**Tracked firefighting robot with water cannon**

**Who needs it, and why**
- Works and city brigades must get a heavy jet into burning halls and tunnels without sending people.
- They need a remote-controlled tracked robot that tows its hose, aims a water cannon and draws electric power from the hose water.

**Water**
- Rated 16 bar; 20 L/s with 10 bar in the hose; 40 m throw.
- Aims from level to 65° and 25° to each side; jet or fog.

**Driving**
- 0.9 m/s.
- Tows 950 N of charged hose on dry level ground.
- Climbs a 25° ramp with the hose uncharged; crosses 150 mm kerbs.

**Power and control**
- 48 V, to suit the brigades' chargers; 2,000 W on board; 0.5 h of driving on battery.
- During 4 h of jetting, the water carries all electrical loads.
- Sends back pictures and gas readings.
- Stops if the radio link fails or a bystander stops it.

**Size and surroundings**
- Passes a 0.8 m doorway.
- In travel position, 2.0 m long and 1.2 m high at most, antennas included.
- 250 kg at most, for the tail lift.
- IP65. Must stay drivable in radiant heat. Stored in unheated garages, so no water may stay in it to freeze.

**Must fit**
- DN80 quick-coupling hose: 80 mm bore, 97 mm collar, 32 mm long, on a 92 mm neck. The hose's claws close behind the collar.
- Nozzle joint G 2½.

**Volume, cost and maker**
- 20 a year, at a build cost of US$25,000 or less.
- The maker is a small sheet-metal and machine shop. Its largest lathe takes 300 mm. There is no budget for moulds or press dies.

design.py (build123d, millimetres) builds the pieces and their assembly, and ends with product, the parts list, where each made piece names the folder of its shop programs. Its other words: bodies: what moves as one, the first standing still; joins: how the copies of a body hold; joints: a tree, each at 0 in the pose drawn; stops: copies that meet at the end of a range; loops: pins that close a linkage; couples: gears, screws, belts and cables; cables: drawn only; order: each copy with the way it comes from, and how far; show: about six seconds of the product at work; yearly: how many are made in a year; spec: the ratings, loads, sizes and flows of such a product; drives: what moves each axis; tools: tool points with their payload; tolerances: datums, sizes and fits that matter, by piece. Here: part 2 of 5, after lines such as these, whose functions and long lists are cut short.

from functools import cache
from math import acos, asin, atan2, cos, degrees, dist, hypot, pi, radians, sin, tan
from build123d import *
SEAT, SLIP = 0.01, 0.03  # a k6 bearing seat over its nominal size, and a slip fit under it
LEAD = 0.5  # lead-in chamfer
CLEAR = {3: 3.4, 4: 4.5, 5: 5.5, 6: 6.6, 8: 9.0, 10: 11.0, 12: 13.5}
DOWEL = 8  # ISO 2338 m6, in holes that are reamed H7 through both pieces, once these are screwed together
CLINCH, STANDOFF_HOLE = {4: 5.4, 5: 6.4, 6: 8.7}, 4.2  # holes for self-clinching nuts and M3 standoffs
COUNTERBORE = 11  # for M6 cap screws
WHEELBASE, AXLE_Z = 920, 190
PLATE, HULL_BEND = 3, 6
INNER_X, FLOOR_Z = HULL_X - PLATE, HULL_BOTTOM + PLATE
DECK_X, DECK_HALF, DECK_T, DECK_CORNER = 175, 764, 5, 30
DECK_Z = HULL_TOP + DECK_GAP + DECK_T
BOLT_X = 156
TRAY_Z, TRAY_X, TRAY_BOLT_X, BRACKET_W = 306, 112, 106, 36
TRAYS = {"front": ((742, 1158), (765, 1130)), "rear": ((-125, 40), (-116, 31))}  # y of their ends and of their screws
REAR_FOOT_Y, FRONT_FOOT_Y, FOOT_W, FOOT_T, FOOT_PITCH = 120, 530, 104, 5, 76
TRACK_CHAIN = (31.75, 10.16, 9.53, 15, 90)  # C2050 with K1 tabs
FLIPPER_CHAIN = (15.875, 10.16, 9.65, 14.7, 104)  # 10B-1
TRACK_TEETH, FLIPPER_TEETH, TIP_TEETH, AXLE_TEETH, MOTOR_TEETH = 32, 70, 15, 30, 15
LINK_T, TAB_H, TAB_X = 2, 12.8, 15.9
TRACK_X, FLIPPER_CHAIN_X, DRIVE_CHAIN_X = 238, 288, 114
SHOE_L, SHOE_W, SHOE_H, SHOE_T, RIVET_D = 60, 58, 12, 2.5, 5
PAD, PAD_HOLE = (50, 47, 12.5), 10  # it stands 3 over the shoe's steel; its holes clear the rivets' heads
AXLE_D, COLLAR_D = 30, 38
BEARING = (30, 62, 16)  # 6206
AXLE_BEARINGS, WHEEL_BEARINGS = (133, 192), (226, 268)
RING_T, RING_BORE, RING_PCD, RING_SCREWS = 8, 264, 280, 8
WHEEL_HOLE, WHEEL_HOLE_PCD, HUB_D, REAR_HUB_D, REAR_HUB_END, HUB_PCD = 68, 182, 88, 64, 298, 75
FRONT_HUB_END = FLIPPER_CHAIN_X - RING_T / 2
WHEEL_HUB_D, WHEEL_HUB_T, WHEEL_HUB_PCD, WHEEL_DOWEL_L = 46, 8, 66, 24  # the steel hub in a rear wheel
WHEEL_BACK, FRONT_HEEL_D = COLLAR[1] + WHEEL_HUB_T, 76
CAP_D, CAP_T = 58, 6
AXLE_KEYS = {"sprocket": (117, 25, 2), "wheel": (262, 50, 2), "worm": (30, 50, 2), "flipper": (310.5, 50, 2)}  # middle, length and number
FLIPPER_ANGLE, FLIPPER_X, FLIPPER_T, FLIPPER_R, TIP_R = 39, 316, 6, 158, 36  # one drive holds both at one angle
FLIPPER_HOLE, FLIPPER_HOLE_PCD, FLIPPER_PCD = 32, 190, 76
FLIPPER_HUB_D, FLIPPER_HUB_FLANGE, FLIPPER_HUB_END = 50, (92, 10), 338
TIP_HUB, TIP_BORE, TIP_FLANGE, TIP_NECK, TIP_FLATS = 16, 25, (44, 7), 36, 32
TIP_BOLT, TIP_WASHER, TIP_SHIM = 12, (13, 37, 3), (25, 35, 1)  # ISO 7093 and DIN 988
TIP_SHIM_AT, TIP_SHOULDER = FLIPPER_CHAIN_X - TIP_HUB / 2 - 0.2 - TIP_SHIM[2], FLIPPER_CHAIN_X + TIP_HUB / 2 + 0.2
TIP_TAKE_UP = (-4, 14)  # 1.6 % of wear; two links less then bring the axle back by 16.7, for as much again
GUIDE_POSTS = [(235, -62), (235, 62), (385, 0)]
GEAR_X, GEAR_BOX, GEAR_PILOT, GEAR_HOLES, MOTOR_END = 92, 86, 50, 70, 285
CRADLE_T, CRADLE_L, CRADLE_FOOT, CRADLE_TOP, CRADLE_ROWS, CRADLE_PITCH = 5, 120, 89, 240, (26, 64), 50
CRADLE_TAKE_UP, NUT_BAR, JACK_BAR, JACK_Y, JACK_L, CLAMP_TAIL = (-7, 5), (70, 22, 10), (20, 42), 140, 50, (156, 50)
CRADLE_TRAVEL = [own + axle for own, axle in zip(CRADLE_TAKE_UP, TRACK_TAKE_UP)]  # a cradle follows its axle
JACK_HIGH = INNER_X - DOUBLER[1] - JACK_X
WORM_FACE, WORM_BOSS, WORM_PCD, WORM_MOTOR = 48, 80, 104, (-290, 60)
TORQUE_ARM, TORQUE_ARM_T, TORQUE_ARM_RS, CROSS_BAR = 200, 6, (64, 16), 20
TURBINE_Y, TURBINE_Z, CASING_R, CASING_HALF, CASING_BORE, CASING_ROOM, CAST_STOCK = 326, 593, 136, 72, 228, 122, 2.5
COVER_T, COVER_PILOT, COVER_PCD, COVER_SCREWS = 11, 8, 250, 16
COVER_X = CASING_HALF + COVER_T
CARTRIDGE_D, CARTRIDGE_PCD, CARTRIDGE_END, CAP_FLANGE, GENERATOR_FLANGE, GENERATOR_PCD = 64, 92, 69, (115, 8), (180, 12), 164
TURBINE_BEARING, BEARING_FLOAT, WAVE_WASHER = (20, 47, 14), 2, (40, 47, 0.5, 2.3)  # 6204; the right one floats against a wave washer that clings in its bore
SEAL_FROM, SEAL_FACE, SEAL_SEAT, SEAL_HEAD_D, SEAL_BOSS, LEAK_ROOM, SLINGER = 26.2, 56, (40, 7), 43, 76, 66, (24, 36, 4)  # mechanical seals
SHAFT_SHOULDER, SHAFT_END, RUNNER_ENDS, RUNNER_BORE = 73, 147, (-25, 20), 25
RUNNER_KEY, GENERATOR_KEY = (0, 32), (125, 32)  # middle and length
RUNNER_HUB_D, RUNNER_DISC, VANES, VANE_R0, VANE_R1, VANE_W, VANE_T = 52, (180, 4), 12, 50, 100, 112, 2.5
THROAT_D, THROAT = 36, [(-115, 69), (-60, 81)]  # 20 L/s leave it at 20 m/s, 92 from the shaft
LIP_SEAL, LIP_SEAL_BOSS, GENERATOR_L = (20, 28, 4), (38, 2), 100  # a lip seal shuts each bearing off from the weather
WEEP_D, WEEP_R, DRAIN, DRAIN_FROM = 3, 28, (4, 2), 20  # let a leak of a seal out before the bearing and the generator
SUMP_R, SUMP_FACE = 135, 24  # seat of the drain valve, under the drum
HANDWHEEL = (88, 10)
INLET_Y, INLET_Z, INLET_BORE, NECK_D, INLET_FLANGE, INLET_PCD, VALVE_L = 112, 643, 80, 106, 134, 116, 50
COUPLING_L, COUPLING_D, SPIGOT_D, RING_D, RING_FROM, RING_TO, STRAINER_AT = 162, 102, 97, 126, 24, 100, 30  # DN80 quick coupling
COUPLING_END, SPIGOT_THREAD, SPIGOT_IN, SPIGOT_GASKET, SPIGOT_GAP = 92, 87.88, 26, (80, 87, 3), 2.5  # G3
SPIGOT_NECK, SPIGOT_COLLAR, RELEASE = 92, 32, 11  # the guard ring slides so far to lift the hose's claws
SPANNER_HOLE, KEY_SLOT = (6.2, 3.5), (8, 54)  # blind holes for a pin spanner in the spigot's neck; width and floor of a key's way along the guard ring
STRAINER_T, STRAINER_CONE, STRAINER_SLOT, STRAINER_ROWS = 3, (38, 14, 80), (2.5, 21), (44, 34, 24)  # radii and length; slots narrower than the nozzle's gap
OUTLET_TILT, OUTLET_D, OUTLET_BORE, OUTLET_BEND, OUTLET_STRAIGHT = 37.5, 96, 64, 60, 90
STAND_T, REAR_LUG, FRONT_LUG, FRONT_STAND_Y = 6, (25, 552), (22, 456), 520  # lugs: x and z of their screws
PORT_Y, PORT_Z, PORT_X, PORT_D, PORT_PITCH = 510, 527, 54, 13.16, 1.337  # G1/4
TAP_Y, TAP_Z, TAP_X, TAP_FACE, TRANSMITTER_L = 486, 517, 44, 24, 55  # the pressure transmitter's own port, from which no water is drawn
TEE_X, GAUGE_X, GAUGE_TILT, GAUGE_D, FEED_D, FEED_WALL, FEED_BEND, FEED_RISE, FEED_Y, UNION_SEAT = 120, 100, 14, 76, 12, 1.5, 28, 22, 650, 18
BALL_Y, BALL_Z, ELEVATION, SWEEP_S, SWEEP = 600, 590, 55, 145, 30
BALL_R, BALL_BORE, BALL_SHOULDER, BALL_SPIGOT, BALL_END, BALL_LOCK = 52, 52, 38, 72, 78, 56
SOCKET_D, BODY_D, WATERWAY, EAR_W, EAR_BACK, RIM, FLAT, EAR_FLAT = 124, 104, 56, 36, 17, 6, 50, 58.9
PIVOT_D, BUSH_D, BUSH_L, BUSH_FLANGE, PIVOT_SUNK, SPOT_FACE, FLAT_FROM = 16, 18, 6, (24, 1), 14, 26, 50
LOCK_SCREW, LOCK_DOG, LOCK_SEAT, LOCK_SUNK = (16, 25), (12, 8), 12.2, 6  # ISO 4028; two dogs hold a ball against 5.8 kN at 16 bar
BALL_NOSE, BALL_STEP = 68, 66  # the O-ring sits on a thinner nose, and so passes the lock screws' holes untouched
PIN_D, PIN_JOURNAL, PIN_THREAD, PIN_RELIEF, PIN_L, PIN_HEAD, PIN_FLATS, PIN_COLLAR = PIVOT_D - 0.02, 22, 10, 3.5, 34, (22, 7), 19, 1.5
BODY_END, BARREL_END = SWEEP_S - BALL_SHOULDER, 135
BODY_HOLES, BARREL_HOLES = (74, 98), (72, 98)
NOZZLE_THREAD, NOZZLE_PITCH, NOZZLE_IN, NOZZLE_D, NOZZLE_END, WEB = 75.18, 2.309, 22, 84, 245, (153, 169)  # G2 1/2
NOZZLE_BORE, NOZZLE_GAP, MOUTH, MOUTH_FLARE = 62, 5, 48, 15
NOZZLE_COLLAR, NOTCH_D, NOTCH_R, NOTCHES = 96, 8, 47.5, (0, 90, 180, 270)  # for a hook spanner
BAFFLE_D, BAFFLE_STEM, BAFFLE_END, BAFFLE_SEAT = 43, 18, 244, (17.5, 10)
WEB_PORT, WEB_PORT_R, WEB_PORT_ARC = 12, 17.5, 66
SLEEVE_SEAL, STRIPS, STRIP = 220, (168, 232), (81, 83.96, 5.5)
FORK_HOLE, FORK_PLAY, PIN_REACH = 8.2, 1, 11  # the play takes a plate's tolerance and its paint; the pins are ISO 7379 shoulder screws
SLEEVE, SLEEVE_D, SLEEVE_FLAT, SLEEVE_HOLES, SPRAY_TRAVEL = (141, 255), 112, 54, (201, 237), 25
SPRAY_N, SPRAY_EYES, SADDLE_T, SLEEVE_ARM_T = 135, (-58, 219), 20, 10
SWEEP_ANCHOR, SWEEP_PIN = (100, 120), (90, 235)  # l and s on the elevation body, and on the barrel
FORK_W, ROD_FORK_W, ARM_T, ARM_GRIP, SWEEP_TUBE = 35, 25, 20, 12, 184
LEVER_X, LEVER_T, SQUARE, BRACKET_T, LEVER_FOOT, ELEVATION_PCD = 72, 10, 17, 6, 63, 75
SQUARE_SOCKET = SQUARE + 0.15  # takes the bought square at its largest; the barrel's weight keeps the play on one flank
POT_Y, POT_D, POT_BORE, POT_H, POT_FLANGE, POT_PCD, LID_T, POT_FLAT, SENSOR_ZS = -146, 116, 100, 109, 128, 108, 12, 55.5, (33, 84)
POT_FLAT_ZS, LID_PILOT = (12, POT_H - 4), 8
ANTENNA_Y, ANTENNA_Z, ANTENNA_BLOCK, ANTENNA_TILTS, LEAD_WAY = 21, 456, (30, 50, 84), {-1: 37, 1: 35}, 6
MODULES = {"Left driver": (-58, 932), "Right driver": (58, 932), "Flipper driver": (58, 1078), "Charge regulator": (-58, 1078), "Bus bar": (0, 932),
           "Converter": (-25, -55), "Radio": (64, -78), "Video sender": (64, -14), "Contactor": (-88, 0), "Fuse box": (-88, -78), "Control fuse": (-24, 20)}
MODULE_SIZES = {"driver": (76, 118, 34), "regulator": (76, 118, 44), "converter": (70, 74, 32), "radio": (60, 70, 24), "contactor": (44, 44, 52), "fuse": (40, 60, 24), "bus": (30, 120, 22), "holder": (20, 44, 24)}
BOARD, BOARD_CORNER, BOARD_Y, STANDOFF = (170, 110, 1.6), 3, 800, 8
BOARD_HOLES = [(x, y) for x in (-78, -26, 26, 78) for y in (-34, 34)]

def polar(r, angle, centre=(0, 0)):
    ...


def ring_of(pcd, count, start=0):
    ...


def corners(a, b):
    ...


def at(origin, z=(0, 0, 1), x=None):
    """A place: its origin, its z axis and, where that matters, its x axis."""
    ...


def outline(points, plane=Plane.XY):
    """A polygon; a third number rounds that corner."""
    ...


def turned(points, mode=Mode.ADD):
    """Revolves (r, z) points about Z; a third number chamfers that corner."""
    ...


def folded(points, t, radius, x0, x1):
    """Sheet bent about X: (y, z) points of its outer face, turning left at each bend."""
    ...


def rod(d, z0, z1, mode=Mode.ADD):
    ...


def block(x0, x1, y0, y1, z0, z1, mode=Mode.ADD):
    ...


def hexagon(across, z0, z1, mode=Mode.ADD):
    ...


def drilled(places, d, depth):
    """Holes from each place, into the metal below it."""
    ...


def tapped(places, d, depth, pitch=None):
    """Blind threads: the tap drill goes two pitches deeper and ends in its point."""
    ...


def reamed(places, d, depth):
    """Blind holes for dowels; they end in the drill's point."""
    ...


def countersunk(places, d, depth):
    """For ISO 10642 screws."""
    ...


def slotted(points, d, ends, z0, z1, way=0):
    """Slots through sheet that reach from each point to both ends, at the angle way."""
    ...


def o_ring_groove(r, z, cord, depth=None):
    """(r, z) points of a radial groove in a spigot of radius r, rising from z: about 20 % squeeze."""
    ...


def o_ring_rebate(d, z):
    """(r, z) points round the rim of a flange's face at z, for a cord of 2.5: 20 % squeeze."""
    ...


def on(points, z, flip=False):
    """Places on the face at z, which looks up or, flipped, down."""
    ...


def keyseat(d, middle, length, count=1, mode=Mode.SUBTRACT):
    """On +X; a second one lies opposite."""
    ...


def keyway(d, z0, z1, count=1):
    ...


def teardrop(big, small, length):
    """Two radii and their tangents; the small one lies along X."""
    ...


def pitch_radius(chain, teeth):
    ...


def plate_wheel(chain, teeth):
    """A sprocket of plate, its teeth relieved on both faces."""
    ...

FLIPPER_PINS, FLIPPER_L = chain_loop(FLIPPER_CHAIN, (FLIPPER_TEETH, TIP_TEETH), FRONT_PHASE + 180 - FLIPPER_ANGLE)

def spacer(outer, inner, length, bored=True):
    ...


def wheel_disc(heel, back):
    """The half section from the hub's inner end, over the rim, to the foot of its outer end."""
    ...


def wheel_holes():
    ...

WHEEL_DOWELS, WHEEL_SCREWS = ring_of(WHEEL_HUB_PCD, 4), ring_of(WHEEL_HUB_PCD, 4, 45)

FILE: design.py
@cache
def make_rear_wheel():
    """It ends just short of its hub, so that the cap clamps steel."""
    bore, end = WHEEL_HUB_D / 2, REAR_HUB_END - 0.5
    with BuildPart() as part:
        turned([(bore, WHEEL_BACK, 1), *wheel_disc(HUB_D, WHEEL_BACK), (REAR_HUB_D / 2, end, 1), (bore, end, LEAD)])
        wheel_holes()
        tapped(on(WHEEL_SCREWS, WHEEL_BACK, True), 6, 14)
        reamed(on(WHEEL_DOWELS, WHEEL_BACK, True), DOWEL, WHEEL_DOWEL_L - WHEEL_HUB_T + 2)
    return part.part


@cache
def make_front_wheel():
    bore, back = BEARING[1] / 2 - 0.012, WHEEL_BEARINGS[0] - 3
    with BuildPart() as part:
        turned([(27, back), *wheel_disc(FRONT_HEEL_D, back), (HUB_D / 2, FRONT_HUB_END, LEAD), (bore, FRONT_HUB_END, LEAD), (bore, WHEEL_BEARINGS[0]), (27, WHEEL_BEARINGS[0])])  # N7 seat for 6206
        wheel_holes()
        tapped(on(ring_of(HUB_PCD, 6, 30), FRONT_HUB_END), 6, 14)
    return part.part


@cache
def make_sprocket_ring():
    with BuildPart() as part:
        plate_wheel(TRACK_CHAIN, TRACK_TEETH)
        drilled([(0, 0, RING_T)], RING_BORE, RING_T)
        drilled(on(ring_of(RING_PCD, RING_SCREWS), RING_T), CLEAR[5], RING_T)
    return part.part


@cache
def make_hub_cap():
    with BuildPart() as part:
        turned([(CLEAR[10] / 2, 0), (CAP_D / 2, 0, LEAD), (CAP_D / 2, CAP_T, 2), (CLEAR[10] / 2, CAP_T)])
    return part.part


@cache
def make_track_shoe():
    w = SHOE_W / 2
    with BuildPart() as part:
        folded([(-w, SHOE_H), (-w, 0), (w, 0), (w, SHOE_H)], SHOE_T, SHOE_T, -SHOE_L / 2, SHOE_L / 2)
        extrude(outline([(-SHOE_L / 2, 0), (SHOE_L / 2, 0), (SHOE_L / 2, SHOE_H, 7), (-SHOE_L / 2, SHOE_H, 7)], Plane.XZ), w, both=True, mode=Mode.INTERSECT)
        drilled(on([(0, -TAB_X), (0, TAB_X)], SHOE_T), RIVET_D + 0.2, SHOE_T)
    return part.part


@cache
def make_track_pad():
    """Cut from rubber sheet and glued between the flanges of a shoe, whose steel still drives if it burns."""
    length, w, t = PAD
    with BuildPart() as part:
        block(-length / 2, length / 2, -w / 2, w / 2, 0, t)
        drilled(on([(0, -TAB_X), (0, TAB_X)], t), PAD_HOLE, t)
    return part.part


@cache
def make_drive_cradle():
    """An angle for one gearmotor; X runs along the hull, and its upright stands at Y = 0."""
    h, axis, reach = CRADLE_TOP - FLOOR_Z, AXLE_Z - FLOOR_Z, (CRADLE_PITCH + CRADLE_TRAVEL[1] - CRADLE_TRAVEL[0]) / 2
    with BuildPart() as part:
        folded([(-CRADLE_FOOT, 0), (0, 0), (0, h)], CRADLE_T, CRADLE_T, -CRADLE_L / 2, CRADLE_L / 2)
        drilled([at((0, 0, axis), (0, 1, 0))], GEAR_PILOT + 0.4, CRADLE_T)
        drilled([at((x, 0, axis + z), (0, 1, 0)) for x, z in corners(GEAR_HOLES, GEAR_HOLES)], CLEAR[6], CRADLE_T)
        slotted([(0, x - GEAR_X - CRADLE_T) for x in CRADLE_ROWS], CLEAR[8], (-reach, reach), 0, CRADLE_T)
    return part.part


@cache
def make_nut_bar():
    with BuildPart() as part:
        with BuildSketch():
            RectangleRounded(*NUT_BAR[:2], 5)
        extrude(amount=NUT_BAR[2])
        drilled(on([(s * CRADLE_PITCH / 2, 0) for s in (-1, 1)], NUT_BAR[2]), 8, NUT_BAR[2])
    return part.part


@cache
def make_jack_bar():
    """A post that is welded on by its foot; a bolt runs across it, along X."""
    w, high = JACK_BAR
    with BuildPart() as part:
        block(-w / 2, w / 2, -w / 2, w / 2, 0, high)
        drilled([at((w / 2, 0, JACK_HIGH), (1, 0, 0))], 10, w)
    return part.part


# ---------------------------------------------------------------- Flippers; X runs toward the tip

@cache
def make_flipper_sprocket():
    with BuildPart() as part:
        plate_wheel(FLIPPER_CHAIN, FLIPPER_TEETH)
        drilled([(0, 0, RING_T)], BEARING[1] - 8, RING_T)
        drilled(on(ring_of(WHEEL_HOLE_PCD + 10, 6), RING_T), WHEEL_HOLE, RING_T)
        countersunk(on(ring_of(HUB_PCD, 6, 30), RING_T), 6, RING_T)
    return part.part


FLIPPER_DOWELS = ring_of(FLIPPER_PCD, 6)  # they bear the drive's whole peak at 50 MPa in the plate; the screws between them only clamp


@cache
def make_flipper_plate():
    with BuildPart() as part:
        extrude(teardrop(FLIPPER_R, TIP_R, FLIPPER_L), FLIPPER_T)
        drilled(on(ring_of(FLIPPER_HOLE_PCD, 3), FLIPPER_T), FLIPPER_HOLE, FLIPPER_T)
        slotted([(FLIPPER_L, 0)], CLEAR[TIP_BOLT], TIP_TAKE_UP, 0, FLIPPER_T)  # tension of the chain
        drilled(on(FLIPPER_DOWELS, FLIPPER_T), DOWEL, FLIPPER_T)
        drilled([(0, 0, FLIPPER_T)], FLIPPER_HUB_D + 0.2, FLIPPER_T)
        countersunk(on(ring_of(FLIPPER_PCD, 6, 30) + GUIDE_POSTS, FLIPPER_T), 6, FLIPPER_T)
    return part.part


@cache
def make_flipper_hub():
    """It runs through the plate, and is long enough for two keys that bear the drive's whole peak at 195 MPa."""
    r, flange, t = FLIPPER_HUB_D / 2, FLIPPER_HUB_FLANGE[0] / 2, FLIPPER_HUB_FLANGE[1]
    with BuildPart() as part:
        turned([(AXLE_D / 2, FRONT_HUB_END, LEAD), (20, FRONT_HUB_END, LEAD), (20, FRONT_HUB_END + 2), (r, FRONT_HUB_END + 4), (r, FLIPPER_X - t), (flange, FLIPPER_X - t, 1), (flange, FLIPPER_X, 1), (r, FLIPPER_X),
                (r, FLIPPER_HUB_END, 1), (AXLE_D / 2, FLIPPER_HUB_END, LEAD)])
        keyway(AXLE_D, FRONT_HUB_END, FLIPPER_HUB_END, AXLE_KEYS["flipper"][2])
        drilled(on(ring_of(FLIPPER_PCD, 6, 30), FLIPPER_X), 6, t)
        drilled(on(FLIPPER_DOWELS, FLIPPER_X), DOWEL, t)
    return part.part


@cache
def make_torque_arm():
    """The worm box hangs on the flipper shafts; this arm, bolted last, only keeps it from turning."""
    with BuildPart() as part:
        extrude(teardrop(*TORQUE_ARM_RS, TORQUE_ARM), TORQUE_ARM_T)
        drilled([(0, 0, TORQUE_ARM_T)], WORM_BOSS + 0.4, TORQUE_ARM_T)
        drilled(on(ring_of(WORM_PCD, 6, 30), TORQUE_ARM_T), CLEAR[8], TORQUE_ARM_T)
        slotted([(TORQUE_ARM, 0)], CLEAR[10], (-3, 3), 0, TORQUE_ARM_T)
    return part.part


@cache
def make_flipper_guide():
    """The chain's rollers run on its long edges."""
    big, small = (pitch_radius(FLIPPER_CHAIN, z) for z in (FLIPPER_TEETH, TIP_TEETH))
    lean = asin((big - small) / FLIPPER_L)
    edge = [(x, (big - FLIPPER_CHAIN[1] / 2 - 0.5 - x * sin(lean)) / cos(lean), 6) for x in (200, 412)]
    with BuildPart() as part:
        extrude(outline([(x, -y, r) for x, y, r in edge] + edge[::-1]), RING_T)
        extrude(outline([(255, -82, 10), (365, -45, 10), (365, 45, 10), (255, 82, 10)]), RING_T, mode=Mode.SUBTRACT)
        drilled(on(GUIDE_POSTS, RING_T), 6, RING_T)
    return part.part


@cache
def make_guide_spacer():
    return spacer(20, CLEAR[6], FLIPPER_X - FLIPPER_CHAIN_X - RING_T / 2, False)


@cache
def make_tip_axle():
    """Its flange bridges the plate's slot, and a spanner holds it by two flats while its bolt is tightened."""
    (flange, t), journal, groove, clip = TIP_FLANGE, TIP_BORE / 2 - 0.02, TIP_BORE / 2 - 0.55, TIP_SHIM_AT
    with BuildPart() as part:
        turned([(0, clip - 4), (journal, clip - 4, 1), (journal, clip - 1.3), (groove, clip - 1.3), (groove, clip), (journal, clip), (journal, TIP_SHOULDER), (TIP_NECK / 2, TIP_SHOULDER, LEAD),
                (TIP_NECK / 2, FLIPPER_X - t), (flange / 2, FLIPPER_X - t, LEAD), (flange / 2, FLIPPER_X, LEAD), (0, FLIPPER_X)])  # DIN 471 groove
        for s in (-1, 1):
            block(-flange, flange, s * TIP_FLATS / 2, s * flange, TIP_SHOULDER, FLIPPER_X - t - 1, Mode.SUBTRACT)
        tapped([(0, 0, FLIPPER_X)], TIP_BOLT, 19)
    return part.part


# ---------------------------------------------------------------- Turbine; X forward, Y up, Z along its shaft

BALL = (BALL_Y - TURBINE_Y, BALL_Z - TURBINE_Z)
INLET = at((INLET_Y - TURBINE_Y, INLET_Z - TURBINE_Z, 0), (-1, 0, 0), (0, 0, 1))
OUTLET = at((*BALL, 0), (*polar(1, OUTLET_TILT), 0), (0, 0, 1))
REAR_LUG_HOLES = [at((INLET_Y - TURBINE_Y, REAR_LUG[1] - TURBINE_Z, s * REAR_LUG[0]), (-1, 0, 0)) for s in (-1, 1)]
FRONT_LUG_HOLES = [at((FRONT_STAND_Y - TURBINE_Y, FRONT_LUG[1] - TURBINE_Z, s * FRONT_LUG[0]), (1, 0, 0)) for s in (-1, 1)]
PORT = at((PORT_Y - TURBINE_Y, PORT_Z - TURBINE_Z, -PORT_X), (0, 0, -1))
TAP = Pos(TAP_Y - TURBINE_Y, TAP_Z - TURBINE_Z, TAP_X)
SUMP = at((0, -SUMP_R, 0), (0, -1, 0))
DRAFT = tan(radians(1.5))


def outlet_elbow(d, end, mode=Mode.ADD):
    """A pipe from inside the drum, round the bend, to end short of the ball's centre."""
    knee = polar(-OUTLET_STRAIGHT, OUTLET_TILT, BALL)
    centre = polar(OUTLET_BEND, OUTLET_TILT + 90, knee)
    low = (centre[0], centre[1] - OUTLET_BEND)
    with BuildLine(mode=Mode.PRIVATE) as path:
        Line((20, low[1]), low)
        TangentArc(low, knee, tangent=(1, 0))
        Line(knee, polar(-end, OUTLET_TILT, BALL))
    with BuildSketch(Plane((20, low[1], 0), (0, 1, 0), (1, 0, 0))) as section:
        Circle(d / 2)
    sweep(section.sketch, path.wire(), mode=mode)


def drafted(points, half):
    """A pad on both sides of the casing's parting plane."""
    for way in (1, -1):
        extrude(outline(points), half, dir=(0, 0, way), taper=1.5)


def domed(d, z0, z1):
    """A cast pipe end; its face is a shallow cone, for draft."""
    rod(d, z0, z1)
    with Locations((0, 0, z1)):
        Cone(d / 2, 2, d * DRAFT, align=(Align.CENTER, Align.CENTER, Align.MIN))


@cache
def casing_outside():
    """The casting's outer body, with stock on the faces that are machined."""
    half, rear, front = CASING_HALF + CAST_STOCK, INLET_Y - TURBINE_Y - CAST_STOCK, FRONT_STAND_Y - TURBINE_Y + CAST_STOCK
    with BuildPart() as part:
        revolve(outline([(0, -half), (CASING_R - CAST_STOCK * DRAFT, -half), (CASING_R + CASING_HALF * DRAFT, 0, 400), (CASING_R - CAST_STOCK * DRAFT, half), (0, half)], Plane.XZ), Axis.Z)
        with Locations(INLET):
            rod(NECK_D, -160, -20)
        fillet(part.edges(Select.NEW), 8)
        outlet_elbow(OUTLET_D, OUTLET_STRAIGHT - 10)
        fillet(part.edges(Select.NEW), 8)
        with Locations(INLET):
            domed(INLET_FLANGE, -20, CAST_STOCK)
            with Locations((0, 0, -28)):
                Cone(NECK_D / 2, INLET_FLANGE / 2, 16)
        with Locations(OUTLET):
            domed(BODY_D, -BALL_END - 2, CAST_STOCK - BALL_SHOULDER)
            with Locations((0, 0, -BALL_END - 6)):
                Cone(OUTLET_D / 2 - 1, BODY_D / 2, 8)
        low = REAR_LUG[1] - TURBINE_Z - 15
        drafted([(rear, 0), (rear, low), (rear + 26, low, 8), (rear + 26, 0)], REAR_LUG[0] + 14)
        low = FRONT_LUG[1] - TURBINE_Z - 13
        drafted([(front - 28, -90), (front - 28, low, 8), (front, low), (front, -90)], FRONT_LUG[0] + 13)
        with Locations(PORT * Pos(0, 0, CAST_STOCK - 15)):
            Cone(17, 14, 30)
        fillet(part.edges(Select.NEW), 3)
    return part.part


@cache
def casing_room():
    """The waterway as it is cored: the inlet narrows to a jet that meets the vanes. Its four mouths run on as prints."""
    mouth, half = CASING_BORE / 2 - CAST_STOCK, CASING_HALF + 25
    side = [(0, half), (mouth - 1, half), (mouth, CASING_HALF + CAST_STOCK), (mouth, 50), (CASING_ROOM, 34)]
    with BuildPart() as part:
        turned(side + [(r, -z) for r, z in side[::-1]])
        with Locations(INLET):
            domed(INLET_BORE, -16, 35)
        for (x, y), d in zip([(INLET_Y - TURBINE_Y + 16, INLET_Z - TURBINE_Z), *THROAT], (INLET_BORE, THROAT_D, THROAT_D)):
            with BuildSketch(Plane((x, y, 0), (0, 0, 1), (1, 0, 0))):
                Circle(d / 2)
        loft(ruled=True)
        outlet_elbow(OUTLET_BORE, BALL_SHOULDER)
        with Locations(OUTLET):
            domed(OUTLET_BORE, -BALL_SHOULDER, 0)
    return part.part


def lead_in(places, d):
    """A chamfer of 1 at the mouth of a bore, which an O-ring passes."""
    with Locations(*[place * Pos(0, 0, -2) for place in places]):
        Cone(d / 2 - 1, d / 2 + 1.5, 2.5, align=(Align.CENTER, Align.CENTER, Align.MIN), mode=Mode.SUBTRACT)


LUG_SEAT = -117  # the front lug is faced below this


@cache
def make_casing():
    with BuildPart() as part:
        add(casing_outside())
        add(casing_room(), mode=Mode.SUBTRACT)
        for s in (-1, 1):
            rod(2 * CASING_R + 10, s * CASING_HALF, s * (CASING_HALF + 10), Mode.SUBTRACT)
            rod(CASING_BORE, s * 44, s * CASING_HALF, Mode.SUBTRACT)
        lead_in(on([(0, 0)], CASING_HALF) + on([(0, 0)], -CASING_HALF, True), CASING_BORE)
        with Locations(INLET):
            rod(2 * INLET_FLANGE, 0, 10, Mode.SUBTRACT)
        with Locations(OUTLET):
            rod(BODY_D + 4, -BALL_SHOULDER, 0, Mode.SUBTRACT)
            rod(BALL_SPIGOT, -BALL_STEP, 0, Mode.SUBTRACT)
            rod(BALL_NOSE, -BALL_END - 1, 0, Mode.SUBTRACT)
        lead_in([OUTLET * Pos(0, 0, -BALL_STEP)], BALL_NOSE)
        lead_in([OUTLET * Pos(0, 0, -BALL_SHOULDER)], BALL_SPIGOT)
        with Locations(PORT):
            rod(36, 0, 10, Mode.SUBTRACT)
        block(FRONT_STAND_Y - TURBINE_Y, FRONT_STAND_Y - TURBINE_Y + 10, LUG_SEAT - 50, LUG_SEAT, -50, 50, Mode.SUBTRACT)
        holes = ring_of(COVER_PCD, COVER_SCREWS)
        tapped(on(holes, CASING_HALF) + on(holes, -CASING_HALF, True), 8, 17)
        tapped([INLET * p for p in on(ring_of(INLET_PCD, 6, 30), 0)], 6, 15)
        tapped(REAR_LUG_HOLES + FRONT_LUG_HOLES, 8, 16)
        drilled([OUTLET * at((s * BODY_D / 2, 0, -BALL_LOCK), (s, 0, 0)) for s in (-1, 1)], LOCK_SCREW[0], 20)
        drilled([PORT], PORT_D, 24)
        drilled([SUMP * Pos(0, 0, 10)], SUMP_FACE, 10)
        drilled([TAP * Pos(0, 0, 10)], TAP_FACE, 10)
        drilled([SUMP, TAP], PORT_D, 16)
    return part.part


@cache
def make_casing_cover():
    """Its boss holds the seat of a mechanical seal; behind that lies a drained room."""
    pilot, z0, seat, floor, throat = CASING_BORE / 2 - 0.05, CASING_HALF - COVER_PILOT, SEAL_SEAT[0] / 2, SEAL_FACE + SEAL_SEAT[1], RUNNER_BORE / 2 + 1.5
    with BuildPart() as part:
        turned([(seat, SEAL_FACE, 1), (SEAL_BOSS / 2, SEAL_FACE, 1), (SEAL_BOSS / 2, z0), (pilot, z0, 1), *o_ring_groove(pilot, z0 + 2.5, 2.5), (pilot, CASING_HALF), (CASING_R, CASING_HALF, LEAD), (CASING_R, COVER_X, 2),
                (CARTRIDGE_D / 2, COVER_X, 1), (CARTRIDGE_D / 2, LEAK_ROOM), (throat, LEAK_ROOM), (throat, floor), (seat, floor)])  # H8 seat, EN 12756
        drilled(on(ring_of(COVER_PCD, COVER_SCREWS), COVER_X), CLEAR[8], COVER_T)
        tapped(on(ring_of(CARTRIDGE_PCD, 4, 45), COVER_X), 6, 13.5)
    return part.part


def cartridge(flange, t, end_float, down, boss=0):
    """A 6204 slides in it (H7), behind a lip seal that is pressed in first (H8); its weep hole lies toward down times Y."""
    body, bearing, top = CARTRIDGE_D / 2 - 0.03, TURBINE_BEARING[1] / 2 + 0.005, SHAFT_SHOULDER + TURBINE_BEARING[2] + end_float
    hole, seat, floor, face = LIP_SEAL[0] / 2 + 1, LIP_SEAL[1] / 2, top + 1 + LIP_SEAL[2], COVER_X + t
    nose = [(LIP_SEAL_BOSS[0] / 2, face), (LIP_SEAL_BOSS[0] / 2, face + boss, LEAD)] if boss else []
    with BuildPart() as part:
        turned([(bearing, CARTRIDGE_END, 1), (body, CARTRIDGE_END, 1), (body, COVER_X), (flange / 2, COVER_X, LEAD), (flange / 2, face, 1), *nose, (hole, face + boss), (hole, floor), (seat, floor),
                (seat, top + 1, LEAD), (bearing - 4, top + 1), (bearing - 4, top), (bearing, top)])
        countersunk(on(ring_of(CARTRIDGE_PCD, 4, 45), COVER_X + t), 6, t)
        drilled([(0, down * WEEP_R, COVER_X + t)], WEEP_D, COVER_X + t - CARTRIDGE_END)
    return part.part


@cache
def make_bearing_cap():
    return cartridge(*CAP_FLANGE, 0, 1, LIP_SEAL_BOSS[1])


@cache
def make_generator_flange():
    with BuildPart() as part:
        add(cartridge(*GENERATOR_FLANGE, BEARING_FLOAT, -1))
        face = COVER_X + GENERATOR_FLANGE[1]
        drilled(on(ring_of(GENERATOR_PCD, 4, 45), face), 6, GENERATOR_FLANGE[1])
        slotted([(0, 0)], DRAIN[0], (DRAIN_FROM, GENERATOR_FLANGE[0]), face - DRAIN[1], face, -90)
    return part.part


@cache
def make_turbine_shaft():
    slip, seat, wet, top = (20 - SLIP) / 2, (20 + SEAT) / 2, (RUNNER_BORE - SLIP) / 2, SHAFT_SHOULDER + TURBINE_BEARING[2]
    clip, collar = RUNNER_ENDS
    end = [(wet, SHAFT_SHOULDER, 1), (seat, SHAFT_SHOULDER), (seat, top), (slip, top + 1), (slip, SHAFT_END, 1), (0, SHAFT_END)]
    with BuildPart() as part:
        turned([(p[0], -p[1], *p[2:]) for p in end[::-1]] + [(wet, clip - 1.3), (11.95, clip - 1.3), (11.95, clip), (wet, clip), (wet, collar), (15.5, collar, LEAD),
               (15.5, SEAL_FROM, LEAD), (wet, SEAL_FROM)] + end)  # k6 for 6204; DIN 471 groove; collar and circlip back the seals
        keyseat(RUNNER_BORE, *RUNNER_KEY)
        keyseat(20, *GENERATOR_KEY)
    return part.part


@cache
def make_runner_hub():
    (z0, z1), r, step = RUNNER_ENDS, RUNNER_HUB_D / 2, RUNNER_DISC[1] / 2
    with BuildPart() as part:
        turned([(RUNNER_BORE / 2, z0, LEAD), (r, z0, 1), (r, step), (r + 1.5, step), (r + 1.5, z1, 1), (RUNNER_BORE / 2, z1, LEAD)])
        keyway(RUNNER_BORE, z0, z1)
    return part.part


VANE_SLOT = (VANE_R0 + RUNNER_DISC[0] / 2) / 2


@cache
def make_runner_disc():
    with BuildPart() as part:
        with BuildSketch():
            Circle(RUNNER_DISC[0] / 2)
            Circle(RUNNER_HUB_D / 2 + 0.1, mode=Mode.SUBTRACT)
            with PolarLocations(VANE_SLOT + 25, VANES):
                Rectangle(50, VANE_T + 0.2, mode=Mode.SUBTRACT)
        extrude(amount=RUNNER_DISC[1])
    return part.part


@cache
def make_runner_vane():
    with BuildPart() as part:
        with BuildSketch():
            with Locations(((VANE_R0 + VANE_R1) / 2, 0)):
                RectangleRounded(VANE_R1 - VANE_R0, VANE_W, 12)
            with Locations((VANE_SLOT - 25, 0)):
                Rectangle(50, RUNNER_DISC[1] + 0.2, mode=Mode.SUBTRACT)
        extrude(amount=VANE_T)
    return part.part


@cache
def make_hand_wheel():
    d, t = HANDWHEEL
    with BuildPart() as part:
        turned([(10, SHAFT_END - t - 16, LEAD), (18, SHAFT_END - t - 16, 1), (18, SHAFT_END - t), (d / 2, SHAFT_END - t, 2), (d / 2, SHAFT_END, 2), (10, SHAFT_END, LEAD)])
        drilled([at((18, 0, SHAFT_END - t - 8), (1, 0, 0))], 6, 10)
    return part.part


@cache
def make_inlet_coupling():
    """The flange of the hose spigot; it holds the strainer."""
    bore, r, thread, floor = INLET_BORE / 2, COUPLING_D / 2, SPIGOT_THREAD / 2, COUPLING_END - SPIGOT_IN - SPIGOT_GAP
    with BuildPart() as part:
        turned([(bore + 2.5, 0, LEAD), (INLET_FLANGE / 2 + 3, 0, LEAD), (INLET_FLANGE / 2 + 3, 12, 1), (r, 12), (r, COUPLING_END, 1), (thread, COUPLING_END), (thread, floor + 6), (thread + 0.4, floor + 6), (thread + 0.4, floor),
                (bore, floor), (bore, STRAINER_AT + STRAINER_T), (bore + 2.5, STRAINER_AT + STRAINER_T), (bore + 2.5, STRAINER_AT), (bore + 4.25, STRAINER_AT), (bore + 4.25, STRAINER_AT - 3.15), (bore + 2.5, STRAINER_AT - 3.15)])
        drilled(on(ring_of(INLET_PCD, 6, 30), 12), CLEAR[6], 12)
    return part.part

@cache
def make_hose_spigot():
    """DN80 quick-coupling spigot; the hose's claws close behind its collar. Screwed in, it keeps the guard ring."""
    bore, thread, neck, tail, collar = INLET_BORE / 2, SPIGOT_THREAD / 2, SPIGOT_NECK / 2, COUPLING_END - SPIGOT_IN, COUPLING_L - SPIGOT_COLLAR
    with BuildPart() as part:
        turned([(bore, tail, LEAD), (thread, tail, 1.6), (thread, COUPLING_END - 5), (thread - 1.8, COUPLING_END - 5), (thread - 1.8, COUPLING_END), (neck, COUPLING_END, 0.3), (neck, collar), (SPIGOT_D / 2, collar),
                (SPIGOT_D / 2, COUPLING_L, 3), (bore, COUPLING_L, 2)])
        drilled(across(neck, collar - RELEASE / 2, (0, 1)), *SPANNER_HOLE)
    return part.part


@cache
def make_guard_ring():
    """Pushed toward the hose, its nose lifts the claws to the collar's height and frees the hose. Turned, its slot lets a key reach each screw of the coupling."""
    r, skirt, bore, nose = RING_D / 2, COUPLING_D / 2 + 0.5, SPIGOT_NECK / 2 + 0.1, COUPLING_L - SPIGOT_COLLAR - RELEASE
    with BuildPart() as part:
        turned([(skirt, RING_FROM, LEAD), (r - 3, RING_FROM, 1), (r - 3, RING_FROM + 22), (r, RING_FROM + 25), (r, RING_TO, 4), (SPIGOT_D / 2, RING_TO), (SPIGOT_D / 2, nose, 1.5), (bore, nose),
                (bore, COUPLING_END, LEAD), (skirt, COUPLING_END)])
        block(KEY_SLOT[1], RING_D, -KEY_SLOT[0] / 2, KEY_SLOT[0] / 2, RING_FROM, RING_TO, Mode.SUBTRACT)
    return part.part


# ---------------------------------------------------------------- Stands

FOOT_TOP = DECK_Z + FOOT_T


@cache
def make_stand_foot():
    with BuildPart() as part:
        with BuildSketch():
            RectangleRounded(2 * DECK_X - 6, FOOT_W, 8)
        extrude(amount=FOOT_T)
        drilled(on(corners(2 * BOLT_X, FOOT_PITCH), FOOT_T), CLEAR[8], FOOT_T)
    return part.part


def stand(half, lug):
    with BuildPart() as part:
        extrude(outline(half + [(-p[0], *p[1:]) for p in half[::-1]]), STAND_T)
        drilled(on([(s * lug[0], lug[1] - FOOT_TOP) for s in (-1, 1)], STAND_T), CLEAR[8], STAND_T)
    return part.part


@cache
def make_rear_stand():
    return stand([(92, 0), (43, 156, 6)], REAR_LUG)


@cache
def make_front_stand():
    return stand([(98, 0), (64, 96, 4), (52, 96, 4), (36, 60, 10)], FRONT_LUG)


@cache
def make_gusset():
    with BuildPart() as part:
        extrude(outline([(0, 0), (38, 0), (38, 8), (6, 122), (0, 122)]), STAND_T)
    return part.part


@cache
def feed_path():
    """Corners of the feed tube, in y and z: from the tee, over the bend, down to the deck."""
    start = polar(16, FEED_RISE, (PORT_Y, PORT_Z))
    return start, (FEED_Y, PORT_Z + (FEED_Y - PORT_Y) * tan(radians(FEED_RISE))), (FEED_Y, DECK_Z + UNION_SEAT)


@cache
def make_feed_tube():
    with BuildPart() as part:
        with BuildLine() as path:
            FilletPolyline(*feed_path(), radius=FEED_BEND)
        with BuildSketch(Plane((*feed_path()[0], 0), (0, 0, 1), (*polar(1, FEED_RISE), 0))):
            Circle(FEED_D / 2)
            Circle(FEED_D / 2 - FEED_WALL, mode=Mode.SUBTRACT)
        sweep(path=path.wire())
    return part.part


# ---------------------------------------------------------------- Monitor; X to the left, Y up, Z along the barrel

def across(r, z=0, axis=(1, 0)):
    """Two places that look outward on opposite sides."""
    return [at((s * r * axis[0], s * r * axis[1], z), (s * axis[0], s * axis[1], 0)) for s in (-1, 1)]


@cache
def make_ball():
    spigot, nose = BALL_SPIGOT / 2 - 0.03, BALL_NOSE / 2 - 0.05
    with BuildPart() as part:
        Sphere(BALL_R)
        block(-60, 60, -60, 60, -BALL_SHOULDER + 6, -60, Mode.SUBTRACT)
        block(-60, 60, -60, 60, BALL_R - 8, 60, Mode.SUBTRACT)
        turned([(0, -BALL_END), (nose, -BALL_END, 1), *o_ring_groove(nose, 4 - BALL_END, 3.5), (nose, 1 - BALL_STEP), (spigot, 1 - BALL_STEP, LEAD), (spigot, -BALL_SHOULDER), (42, -BALL_SHOULDER), (42, -30), (0, -30)])
        rod(BALL_BORE, -BALL_END, BALL_R, Mode.SUBTRACT)
        drilled(across(BALL_R), PIVOT_D, PIVOT_SUNK)  # H7
        drilled(across(BALL_R), PIN_THREAD, BALL_R)
        drilled(across(BALL_SPIGOT / 2, -BALL_LOCK), LOCK_SEAT, LOCK_SUNK)
    return part.part


@cache
def make_pivot_pin():
    """A pair of them holds a socket on its ball against 12.7 kN at 16 bar; the journal sits 14 deep in the ball, and tightens on the seat's floor."""
    (head, high), thread, relief = PIN_HEAD, PIN_THREAD / 2, PIN_THREAD / 2 - 1.1
    with BuildPart() as part:
        turned([(0, -PIN_L), (thread, -PIN_L, 0.8), (thread, -PIN_JOURNAL - PIN_RELIEF), (relief, -PIN_JOURNAL - PIN_RELIEF), (relief, -PIN_JOURNAL), (PIN_D / 2, -PIN_JOURNAL, 0.3), (PIN_D / 2, 0), (head / 2, 0, 0.3), (head / 2, high, 1), (0, high)])
        for s in (-1, 1):
            block(-head, head, s * PIN_FLATS / 2, s * head, PIN_COLLAR, high, Mode.SUBTRACT)
    return part.part


def socket(end, inside, axis):
    """A cup round a ball, with an O-ring just ahead of the pivots, which lie in two ears on axis. The lip behind the O-ring clears the ball by 0.35, and the bushes' flanges leave the cup 0.1 each way."""
    r, bore = SOCKET_D / 2, BALL_R + 0.5
    turned([(bore, -EAR_BACK, LEAD), (r, -EAR_BACK, LEAD), (r, 32), (BODY_D / 2, 62), (BODY_D / 2, end, 1.5), *inside, (WATERWAY / 2, 60), (48, 38), (48, 22), (50, 16.5), (54.6, 16.5), (54.6, 10.6), (51.3, 10.6), (bore, 3.5)])
    for s in (-1, 1):
        x, y = [(-r, r), sorted((s * EAR_W / 2, s * r))][::1 if axis[0] else -1]
        block(*x, *y, -EAR_BACK, RIM, Mode.SUBTRACT)
    drilled(across(r, 0, axis), SPOT_FACE, r - EAR_FLAT)
    drilled(across(r, 0, axis), BUSH_D, 12)


def flat(axis, end, holes):
    """A milled seat with two M6 threads."""
    x, y = [(FLAT * sum(axis), 70 * sum(axis)), (-30, 30)][::1 if axis[0] else -1]
    block(*x, *y, FLAT_FROM, end, Mode.SUBTRACT)
    tapped([at((FLAT * axis[0], FLAT * axis[1], s), (*axis, 0)) for s in holes], 6, 9.5)


@cache
def make_elevation_body():
    floor, step = SWEEP_S - BALL_END - 1, SWEEP_S - BALL_STEP
    with BuildPart() as part:
        socket(BODY_END, [(BALL_SPIGOT / 2, BODY_END, 1), (BALL_SPIGOT / 2, step), (BALL_NOSE / 2, step, 1), (BALL_NOSE / 2, floor), (WATERWAY / 2, floor)], (1, 0))
        flat((1, 0), BODY_END, BODY_HOLES)
        flat((-1, 0), BODY_END, BODY_HOLES)
        drilled(across(BODY_D / 2, SWEEP_S - BALL_LOCK, (0, 1)), LOCK_SCREW[0], 20)
    return part.part


@cache
def make_barrel():
    thread, floor = NOZZLE_THREAD / 2, BARREL_END - NOZZLE_IN - NOZZLE_GAP
    with BuildPart() as part:
        socket(BARREL_END, [(thread, BARREL_END), (thread, floor + 6), (thread + 0.4, floor + 6), (thread + 0.4, floor), (WATERWAY / 2, floor)], (0, 1))
        flat((1, 0), BARREL_END, BARREL_HOLES)
        flat((0, 1), BARREL_END, BARREL_HOLES)
    return part.part


@cache
def make_nozzle_body():
    """The sleeve rides on two strips, and clears the metal by 0.2."""
    thread, r, bore, tail = NOZZLE_THREAD / 2, NOZZLE_D / 2 - 0.2, NOZZLE_BORE / 2, BARREL_END - NOZZLE_IN
    rear, front = ([(r, z), (STRIP[0] / 2, z), (STRIP[0] / 2, z + STRIP[2] + 0.2), (r, z + STRIP[2] + 0.2)] for z in STRIPS)
    with BuildPart() as part:
        turned([(bore, tail, LEAD), (thread, tail, 1.6), (thread, BARREL_END - 5), (thread - 1.8, BARREL_END - 5), (thread - 1.8, BARREL_END), (NOZZLE_COLLAR / 2, BARREL_END, LEAD), (NOZZLE_COLLAR / 2, SLEEVE[0], LEAD), (r, SLEEVE[0]),
                *rear, *o_ring_groove(r, SLEEVE_SEAL, 3.5, 2.65), *front, (r, NOZZLE_END, 1), (MOUTH / 2 + MOUTH_FLARE, NOZZLE_END), (MOUTH / 2, NOZZLE_END - MOUTH_FLARE), (MOUTH / 2, WEB[1]), (0, WEB[1]), (0, WEB[0]), (bore, WEB[0])])
        for angle in (0, 120, 240):
            with BuildLine(mode=Mode.PRIVATE) as path:
                CenterArc((0, 0), WEB_PORT_R, angle - WEB_PORT_ARC / 2, WEB_PORT_ARC)
            with BuildSketch(Plane.XY.offset(WEB[0])):
                SlotArc(path.wire(), WEB_PORT)
        extrude(amount=WEB[1] - WEB[0], mode=Mode.SUBTRACT)
        drilled([(0, 0, WEB[1])], 10, WEB[1] - WEB[0])
        for angle in NOTCHES:
            slotted([(0, 0)], NOTCH_D, (NOTCH_R, NOZZLE_COLLAR), BARREL_END, SLEEVE[0], angle)
    return part.part


@cache
def make_baffle():
    """Its rim leaves a ring gap 3.5 wide and of 505 mm2, which passes 20 L/s at 8 bar."""
    seat, floor, stem, r = BAFFLE_SEAT[0] / 2, BAFFLE_END - BAFFLE_SEAT[1], BAFFLE_STEM / 2, BAFFLE_D / 2
    rim = NOZZLE_END - MOUTH_FLARE + MOUTH / 2 - r
    with BuildPart() as part:
        turned([(CLEAR[10] / 2, WEB[1]), (stem, WEB[1], LEAD), (stem, rim - r + stem), (r, rim), (r, BAFFLE_END, 1), (seat, BAFFLE_END), (seat, floor), (CLEAR[10] / 2, floor)])
    return part.part


@cache
def make_spray_sleeve():
    r, bore = SLEEVE_D / 2, NOZZLE_D / 2
    with BuildPart() as part:
        turned([(bore, SLEEVE[0], 1), (r, SLEEVE[0], 1), (r, SLEEVE[1], 2), (bore + 10, SLEEVE[1]), (bore, SLEEVE[1] - 10)])
        block(-20, 20, SLEEVE_FLAT, r, *SLEEVE, Mode.SUBTRACT)
        tapped([at((0, SLEEVE_FLAT, s), (0, 1, 0)) for s in SLEEVE_HOLES], 5, 7.5)
    return part.part


@cache
def make_sleeve_arm():
    """X along the barrel, Y up."""
    s, top = SPRAY_EYES[1], SLEEVE_FLAT + 10
    with BuildPart() as part:
        extrude(outline([(s - 26, SLEEVE_FLAT), (s + 26, SLEEVE_FLAT), (s + 26, top, 2), (s + 10, top, 2), (s + 10, SPRAY_N + 10, 9), (s - 10, SPRAY_N + 10, 9), (s - 10, top, 2), (s - 26, top, 2)]), SLEEVE_ARM_T)
        drilled([(s, SPRAY_N, SLEEVE_ARM_T)], FORK_HOLE, SLEEVE_ARM_T)
        drilled([at((x, top, SLEEVE_ARM_T / 2), (0, 1, 0)) for x in SLEEVE_HOLES], CLEAR[5], 10)
    return part.part


@cache
def make_actuator_saddle():
    """X along the barrel, Y up."""
    s, top = SPRAY_EYES[0], FLAT + 62
    with BuildPart() as part:
        extrude(outline([(60, FLAT), (BARREL_END - 4, FLAT), (BARREL_END + 4, 68, 4), (188, 72, 5), (188, top, 8), (s + 12, top, 3), (s + 12, SPRAY_N + 12, 10), (s - 12, SPRAY_N + 12, 10), (s - 12, top - 22, 10), (34, 76, 10)]), SADDLE_T)
        drilled([(s, SPRAY_N, SADDLE_T)], FORK_HOLE, SADDLE_T)
        drilled([at((x, top, SADDLE_T / 2), (0, 1, 0)) for x in BARREL_HOLES], COUNTERBORE, 10)
        drilled([at((x, top, SADDLE_T / 2), (0, 1, 0)) for x in BARREL_HOLES], CLEAR[6], top - FLAT)
    return part.part


def sweep_arm(holes, pin, shape):
    """A plate on edge on a flat, with an eye for the actuator's fork, whose stall of 1040 N bends it with 125 MPa at most; X along the barrel, Y to the left."""
    with BuildPart() as part:
        extrude(outline(shape), ARM_T)
        drilled([(pin[1], pin[0], ARM_T)], FORK_HOLE, ARM_T)
        seats = [at((s, FLAT + ARM_GRIP, ARM_T / 2), (0, 1, 0)) for s in holes]
        drilled(seats, CLEAR[6], ARM_GRIP)
        with Locations(*seats):
            rod(COUNTERBORE, 0, 50, Mode.SUBTRACT)
    return part.part


@cache
def make_sweep_anchor():
    l, s = SWEEP_ANCHOR
    return sweep_arm(BODY_HOLES, SWEEP_ANCHOR, [(62, FLAT), (106, FLAT), (106, 60, 3), (s + 11, l - 7, 10), (s + 11, l + 11, 10), (s - 11, l + 11, 10), (62, 66, 4)])


@cache
def make_sweep_arm():
    l, s = SWEEP_PIN
    return sweep_arm(BARREL_HOLES, SWEEP_PIN, [(62, FLAT), (133, FLAT), (139, 59, 3), (s + 11, 59, 8), (s + 11, l + 11, 10), (s - 11, l + 11, 10), (s - 11, 72, 4), (144, 72, 10), (124, 64, 10), (62, 64, 3)])


@cache
def make_elevation_lever():
    """X along the barrel, Z to the right."""
    with BuildPart() as part:
        extrude(outline([(-20, -20, 18), (BODY_END, -14, 6), (BODY_END, 14, 6), (-20, 20, 18)], Plane.XY.offset(FLAT)), LEVER_X + LEVER_T - FLAT, dir=(0, 0, 1))
        block(-30, LEVER_FOOT, -30, 30, FLAT, LEVER_X, Mode.SUBTRACT)
        block(-SQUARE_SOCKET / 2, SQUARE_SOCKET / 2, -SQUARE_SOCKET / 2, SQUARE_SOCKET / 2, LEVER_X, LEVER_X + LEVER_T, Mode.SUBTRACT)  # ISO 5211 drive square
        drilled(on([(s, 0) for s in BODY_HOLES], LEVER_X + LEVER_T), COUNTERBORE, 10)
        drilled(on([(s, 0) for s in BODY_HOLES], LEVER_X + LEVER_T), CLEAR[6], LEVER_X + LEVER_T - FLAT)
    return part.part


BRACKET_HOLES = [polar(COVER_PCD / 2, k * 360 / COVER_SCREWS) for k in (-1, 0, 1)]


@cache
def make_elevation_bracket():
    x, y = BALL
    with BuildPart() as part:
        extrude(outline([(100, -64, 8), (x + 44, y - 44, 12), (x + 44, y + 44, 12), (100, 64, 8)]), BRACKET_T)
        drilled(on(BRACKET_HOLES, BRACKET_T), CLEAR[8], BRACKET_T)
        with Locations(BALL):
            drilled([(0, 0, BRACKET_T)], 40.3, BRACKET_T)
            countersunk(on(ring_of(ELEVATION_PCD, 4, 45), 0, True), 6, BRACKET_T)
    return part.part


# ---------------------------------------------------------------- Deck fittings and trays

@cache
def make_sensor_pot():
    """X points to the rear."""
    with BuildPart() as part:
        turned([(POT_BORE / 2, 0, LEAD), *o_ring_rebate(POT_FLANGE, 0), (POT_FLANGE / 2, 8, 1), (POT_D / 2, 8, 2), (POT_D / 2, POT_H, LEAD), (POT_BORE / 2, POT_H, 1)])
        block(POT_FLAT, POT_D, -30, 30, *POT_FLAT_ZS, Mode.SUBTRACT)
        drilled([at((POT_FLAT, 0, z), (1, 0, 0)) for z in SENSOR_ZS], 20, 10)  # M20 x 1.5
        tapped(on(ring_of(POT_PCD, 4, 45), 0, True) + on(ring_of(POT_PCD, 4, 45), POT_H), 4, 12)
    return part.part


@cache
def make_pot_lid():
    pilot = POT_BORE / 2 - 0.05
    with BuildPart() as part:
        turned([(0, -LID_PILOT), (pilot, -LID_PILOT, LEAD), *o_ring_groove(pilot, 2 - LID_PILOT, 2.5), (pilot, 0), (POT_FLANGE / 2, 0, 2), (POT_FLANGE / 2, LID_T, 2), (0, LID_T)])
        countersunk(on(ring_of(POT_PCD, 4, 45), LID_T), 4, LID_T)
    return part.part


BLOCK_PIVOT = (-14, -4)
BLOCK_PLUG = at((12, -25, ANTENNA_BLOCK[0] / 2), (0.8, -0.6, 0), (0, 0, 1))


@cache
def make_antenna_block():
    """Y runs along the antenna and X forward; a bore takes the lead from the antenna to the plug."""
    w, deep, high = ANTENNA_BLOCK[0], ANTENNA_BLOCK[1] / 2, ANTENNA_BLOCK[2] / 2
    with BuildPart() as part:
        extrude(outline([(-deep, -high, 4), (-0.75, -high, 4), (deep, -23 / 3, 4), (deep, high, 4), (-deep, high, 4)]), w)
        drilled([(*BLOCK_PIVOT, w)], 8, w)
        tapped([at((0, high, w / 2), (0, 1, 0)), BLOCK_PLUG], 16, 11)  # M16 x 1.5
        drilled([at((0, high, w / 2), (0, 1, 0))], LEAD_WAY, high + 16)
    return part.part


def module_holes(kind):
    w, l, _ = MODULE_SIZES[kind]
    return [(0, s * (l / 2 + 6)) for s in (-1, 1)]


MODULE_KINDS = {"Left driver": ("driver", 0), "Right driver": ("driver", 0), "Flipper driver": ("driver", 0), "Charge regulator": ("regulator", 0), "Bus bar": ("bus", 0), "Converter": ("converter", 0),
                "Radio": ("radio", 90), "Video sender": ("radio", 90), "Contactor": ("contactor", 0), "Fuse box": ("fuse", 0), "Control fuse": ("holder", 90)}
MODULE_SCREWS = [polar(y, turn + 90, MODULES[name]) for name, (kind, turn) in MODULE_KINDS.items() for _, y in module_holes(kind)]
STANDOFFS = [(x, y + BOARD_Y) for x, y in BOARD_HOLES]
TRAY_BOLTS = {kind: [(s * TRAY_BOLT_X, y) for s in (-1, 1) for y in ys] for kind, (_, ys) in TRAYS.items()}


def tray(kind):
    """It lifts out through its opening in the deck, with all that it carries."""
    y0, y1 = TRAYS[kind][0]
    with BuildPart() as part:
        with BuildSketch():
            with Locations((0, (y0 + y1) / 2)):
                RectangleRounded(2 * TRAY_X, y1 - y0, 6)
        extrude(amount=PLATE)
        drilled(on(TRAY_BOLTS[kind], PLATE), CLEAR[5], PLATE)
        drilled(on([(x, y) for x, y in MODULE_SCREWS if y0 < y < y1], PLATE), CLINCH[4], PLATE)
        if y0 < BOARD_Y < y1:
            drilled(on(STANDOFFS, PLATE), STANDOFF_HOLE, PLATE)
    return part.part


@cache
def make_front_tray():
    return tray("front")


@cache
def make_rear_tray():
    return tray("rear")


@cache
def make_controller_board():
    with BuildPart() as part:
        with BuildSketch():
            RectangleRounded(*BOARD[:2], BOARD_CORNER)
        extrude(amount=BOARD[2])
        drilled(on(BOARD_HOLES, BOARD[2]), 3.2, BOARD[2])
    return part.part


# ---------------------------------------------------------------- Standard parts

def shank(d, length, top=0):
    return [(0, -length), (d / 2, -length, min(0.12 * d, 0.6)), (d / 2, top)]


@cache
def cap_screw(d, length):
    head, key = {3: (5.5, 2.5), 4: (7, 3), 5: (8.5, 4), 6: (10, 5), 8: (13, 6), 10: (16, 8)}[d]
    with BuildPart() as part:
        turned(shank(d, length) + [(head / 2, 0), (head / 2, d, d / 10), (0, d)])
        hexagon(key, 0.45 * d, d, Mode.SUBTRACT)
    return part.part


@cache
def button_screw(d, length):
    head, key = {5: (9.5, 3), 6: (10.5, 4), 8: (14, 5)}[d]
    with BuildPart() as part:
        turned(shank(d, length) + [(head / 2, 0), (head / 2, 0.08 * d), (0.45 * head, 0.22 * d), (0.34 * head, 0.43 * d), (0.23 * head, 0.55 * d), (0, 0.55 * d)])
        hexagon(key, 0.2 * d, d, Mode.SUBTRACT)
    return part.part


@cache
def sunk_screw(d, length):
    with BuildPart() as part:
        turned(shank(d, length, -0.62 * d) + [(1.12 * d, 0), (0, 0)])
        hexagon({4: 2.5, 6: 4}[d], -0.44 * d, 0, Mode.SUBTRACT)
    return part.part


@cache
def set_screw(d, length):
    with BuildPart() as part:
        turned(shank(d, length) + [(0, 0)])
        hexagon(d / 2, -0.39 * length, 0, Mode.SUBTRACT)
    return part.part


@cache
def dog_screw():  # ISO 4028
    (d, length), (dog, reach) = LOCK_SCREW, LOCK_DOG
    with BuildPart() as part:
        turned([(0, -length), (dog / 2, -length, 0.3), (dog / 2, reach - length), (d / 2, reach - length, 1), (d / 2, 0, 1), (0, 0)])
        hexagon(d / 2, -0.39 * length, 0, Mode.SUBTRACT)
    return part.part


@cache
def hex_bolt(d, length):
    key, high = {8: (13, 5.3), 10: (16, 6.4), 12: (18, 7.5)}[d]
    with BuildPart() as part:
        hexagon(key, 0, high)
        turned([(0, 0), (key / 2, 0), (0.58 * key, 0.15 * high), (0.58 * key, 0.85 * high), (key / 2, high), (0, high)], Mode.INTERSECT)
        turned(shank(d, length) + [(0, 0)])
    return part.part


@cache
def shoulder_screw(d, length, thread, reach):  # ISO 7379
    with BuildPart() as part:
        turned(shank(thread, length + reach, -length) + [(d / 2 - 0.02, -length), (d / 2 - 0.02, 0), (0.75 * d + 0.3, 0), (0.75 * d + 0.3, 0.7 * d, 0.6), (0, 0.7 * d)])
        hexagon(d / 2, 0.25 * d, d, Mode.SUBTRACT)
    return part.part


@cache
def dowel(length):
    with BuildPart() as part:
        turned([(0, 0), (DOWEL / 2, 0, DOWEL / 10), (DOWEL / 2, length, DOWEL / 10), (0, length)])
    return part.part


@cache
def lock_nut(d):
    key, high, collar = {6: (10, 5.2, 7), 8: (13, 6.8, 9.2)}[d]
    with BuildPart() as part:
        hexagon(key, 0, high)
        turned([(0, high), (0.47 * key, high), (0.4 * key, collar), (0, collar)])
        rod(d, 0, collar, Mode.SUBTRACT)
    return part.part


@cache
def panel_nut(d):
    with BuildPart() as part:
        hexagon({10: 14, 16: 19, 22: 30}[d], 0, 4)
        rod(d, 0, 4, Mode.SUBTRACT)
    return part.part


@cache
def jam_nut():  # ISO 4032 M10
    with BuildPart() as part:
        hexagon(16, 0, 8.4)
        rod(10, 0, 8.4, Mode.SUBTRACT)
    return part.part


@cache
def ring(bore, outside, width):
    with BuildPart() as part:
        rod(outside, 0, width)
        rod(bore, 0, width, Mode.SUBTRACT)
    return part.part


@cache
def clinch_nut(d):
    body, high = {4: (7.9, 2), 5: (8.7, 2), 6: (11, 4)}[d]
    with BuildPart() as part:
        turned([(d / 2, -0.9), (CLINCH[d] / 2, -0.9), (CLINCH[d] / 2, 0), (body / 2, 0), (body / 2, high), (d / 2, high)])
    return part.part


@cache
def rivet(d, grip):
    with BuildPart() as part:
        turned([(0, -grip - 0.6 * d), (0.5 * d, -grip - 0.45 * d), (0.875 * d, -grip), (d / 2, -grip), (d / 2, 0), (0.875 * d, 0), (0.5 * d, 0.45 * d), (0, 0.6 * d)])
    return part.part


@cache
def o_ring(bore, cord):
    with BuildPart() as part:
        Torus((bore + cord) / 2, cord / 2)
    return part.part


@cache
def circlip(bore, outside, t):
    with BuildPart() as part:
        rod(outside, 0, t)
        rod(bore, 0, t, Mode.SUBTRACT)
        block(-outside, 0, -2, 2, 0, t, Mode.SUBTRACT)
    return part.part


@cache
def key(d, length):
    with BuildPart() as part:
        keyseat(d, 0, length, mode=Mode.ADD)
    return part.part


@cache
def inner_ring(bore, outside, width):
    r = (bore + 0.32 * (outside - bore)) / 2
    with BuildPart() as part:
        turned([(bore / 2, 0, 1), (r, 0), (r, width), (bore / 2, width, 1)])
    return part.part


@cache
def outer_ring(bore, outside, width):
    r, shield = (bore + 0.32 * (outside - bore)) / 2 + 0.05, (bore + 0.72 * (outside - bore)) / 2
    with BuildPart() as part:
        turned([(r, 0.3), (shield, 0.3), (shield, 0), (outside / 2, 0, 1), (outside / 2, width, 1), (shield, width), (shield, width - 0.3), (r, width - 0.3)])
    return part.part


@cache
def flanged_bush():
    (flange, t), bore = BUSH_FLANGE, PIVOT_D / 2
    with BuildPart() as part:
        turned([(bore, 0), (BUSH_D / 2, 0, 0.3), (BUSH_D / 2, BUSH_L), (flange / 2, BUSH_L), (flange / 2, BUSH_L + t), (bore, BUSH_L + t, LEAD)])
    return part.part


@cache
def wave_washer():
    """Three waves, about Z = 0."""
    bore, outside, t, high = WAVE_WASHER
    with BuildLine(mode=Mode.PRIVATE) as rims:
        for d in (bore, outside):
            Spline(*[(*polar(d / 2, a), (high - t) / 2 * cos(radians(3 * a)) - t / 2) for a in range(0, 360, 15)], periodic=True)
    with BuildPart() as part:
        extrude(Face.make_surface_from_curves(*rims.edges()), t, dir=(0, 0, 1))
    return part.part
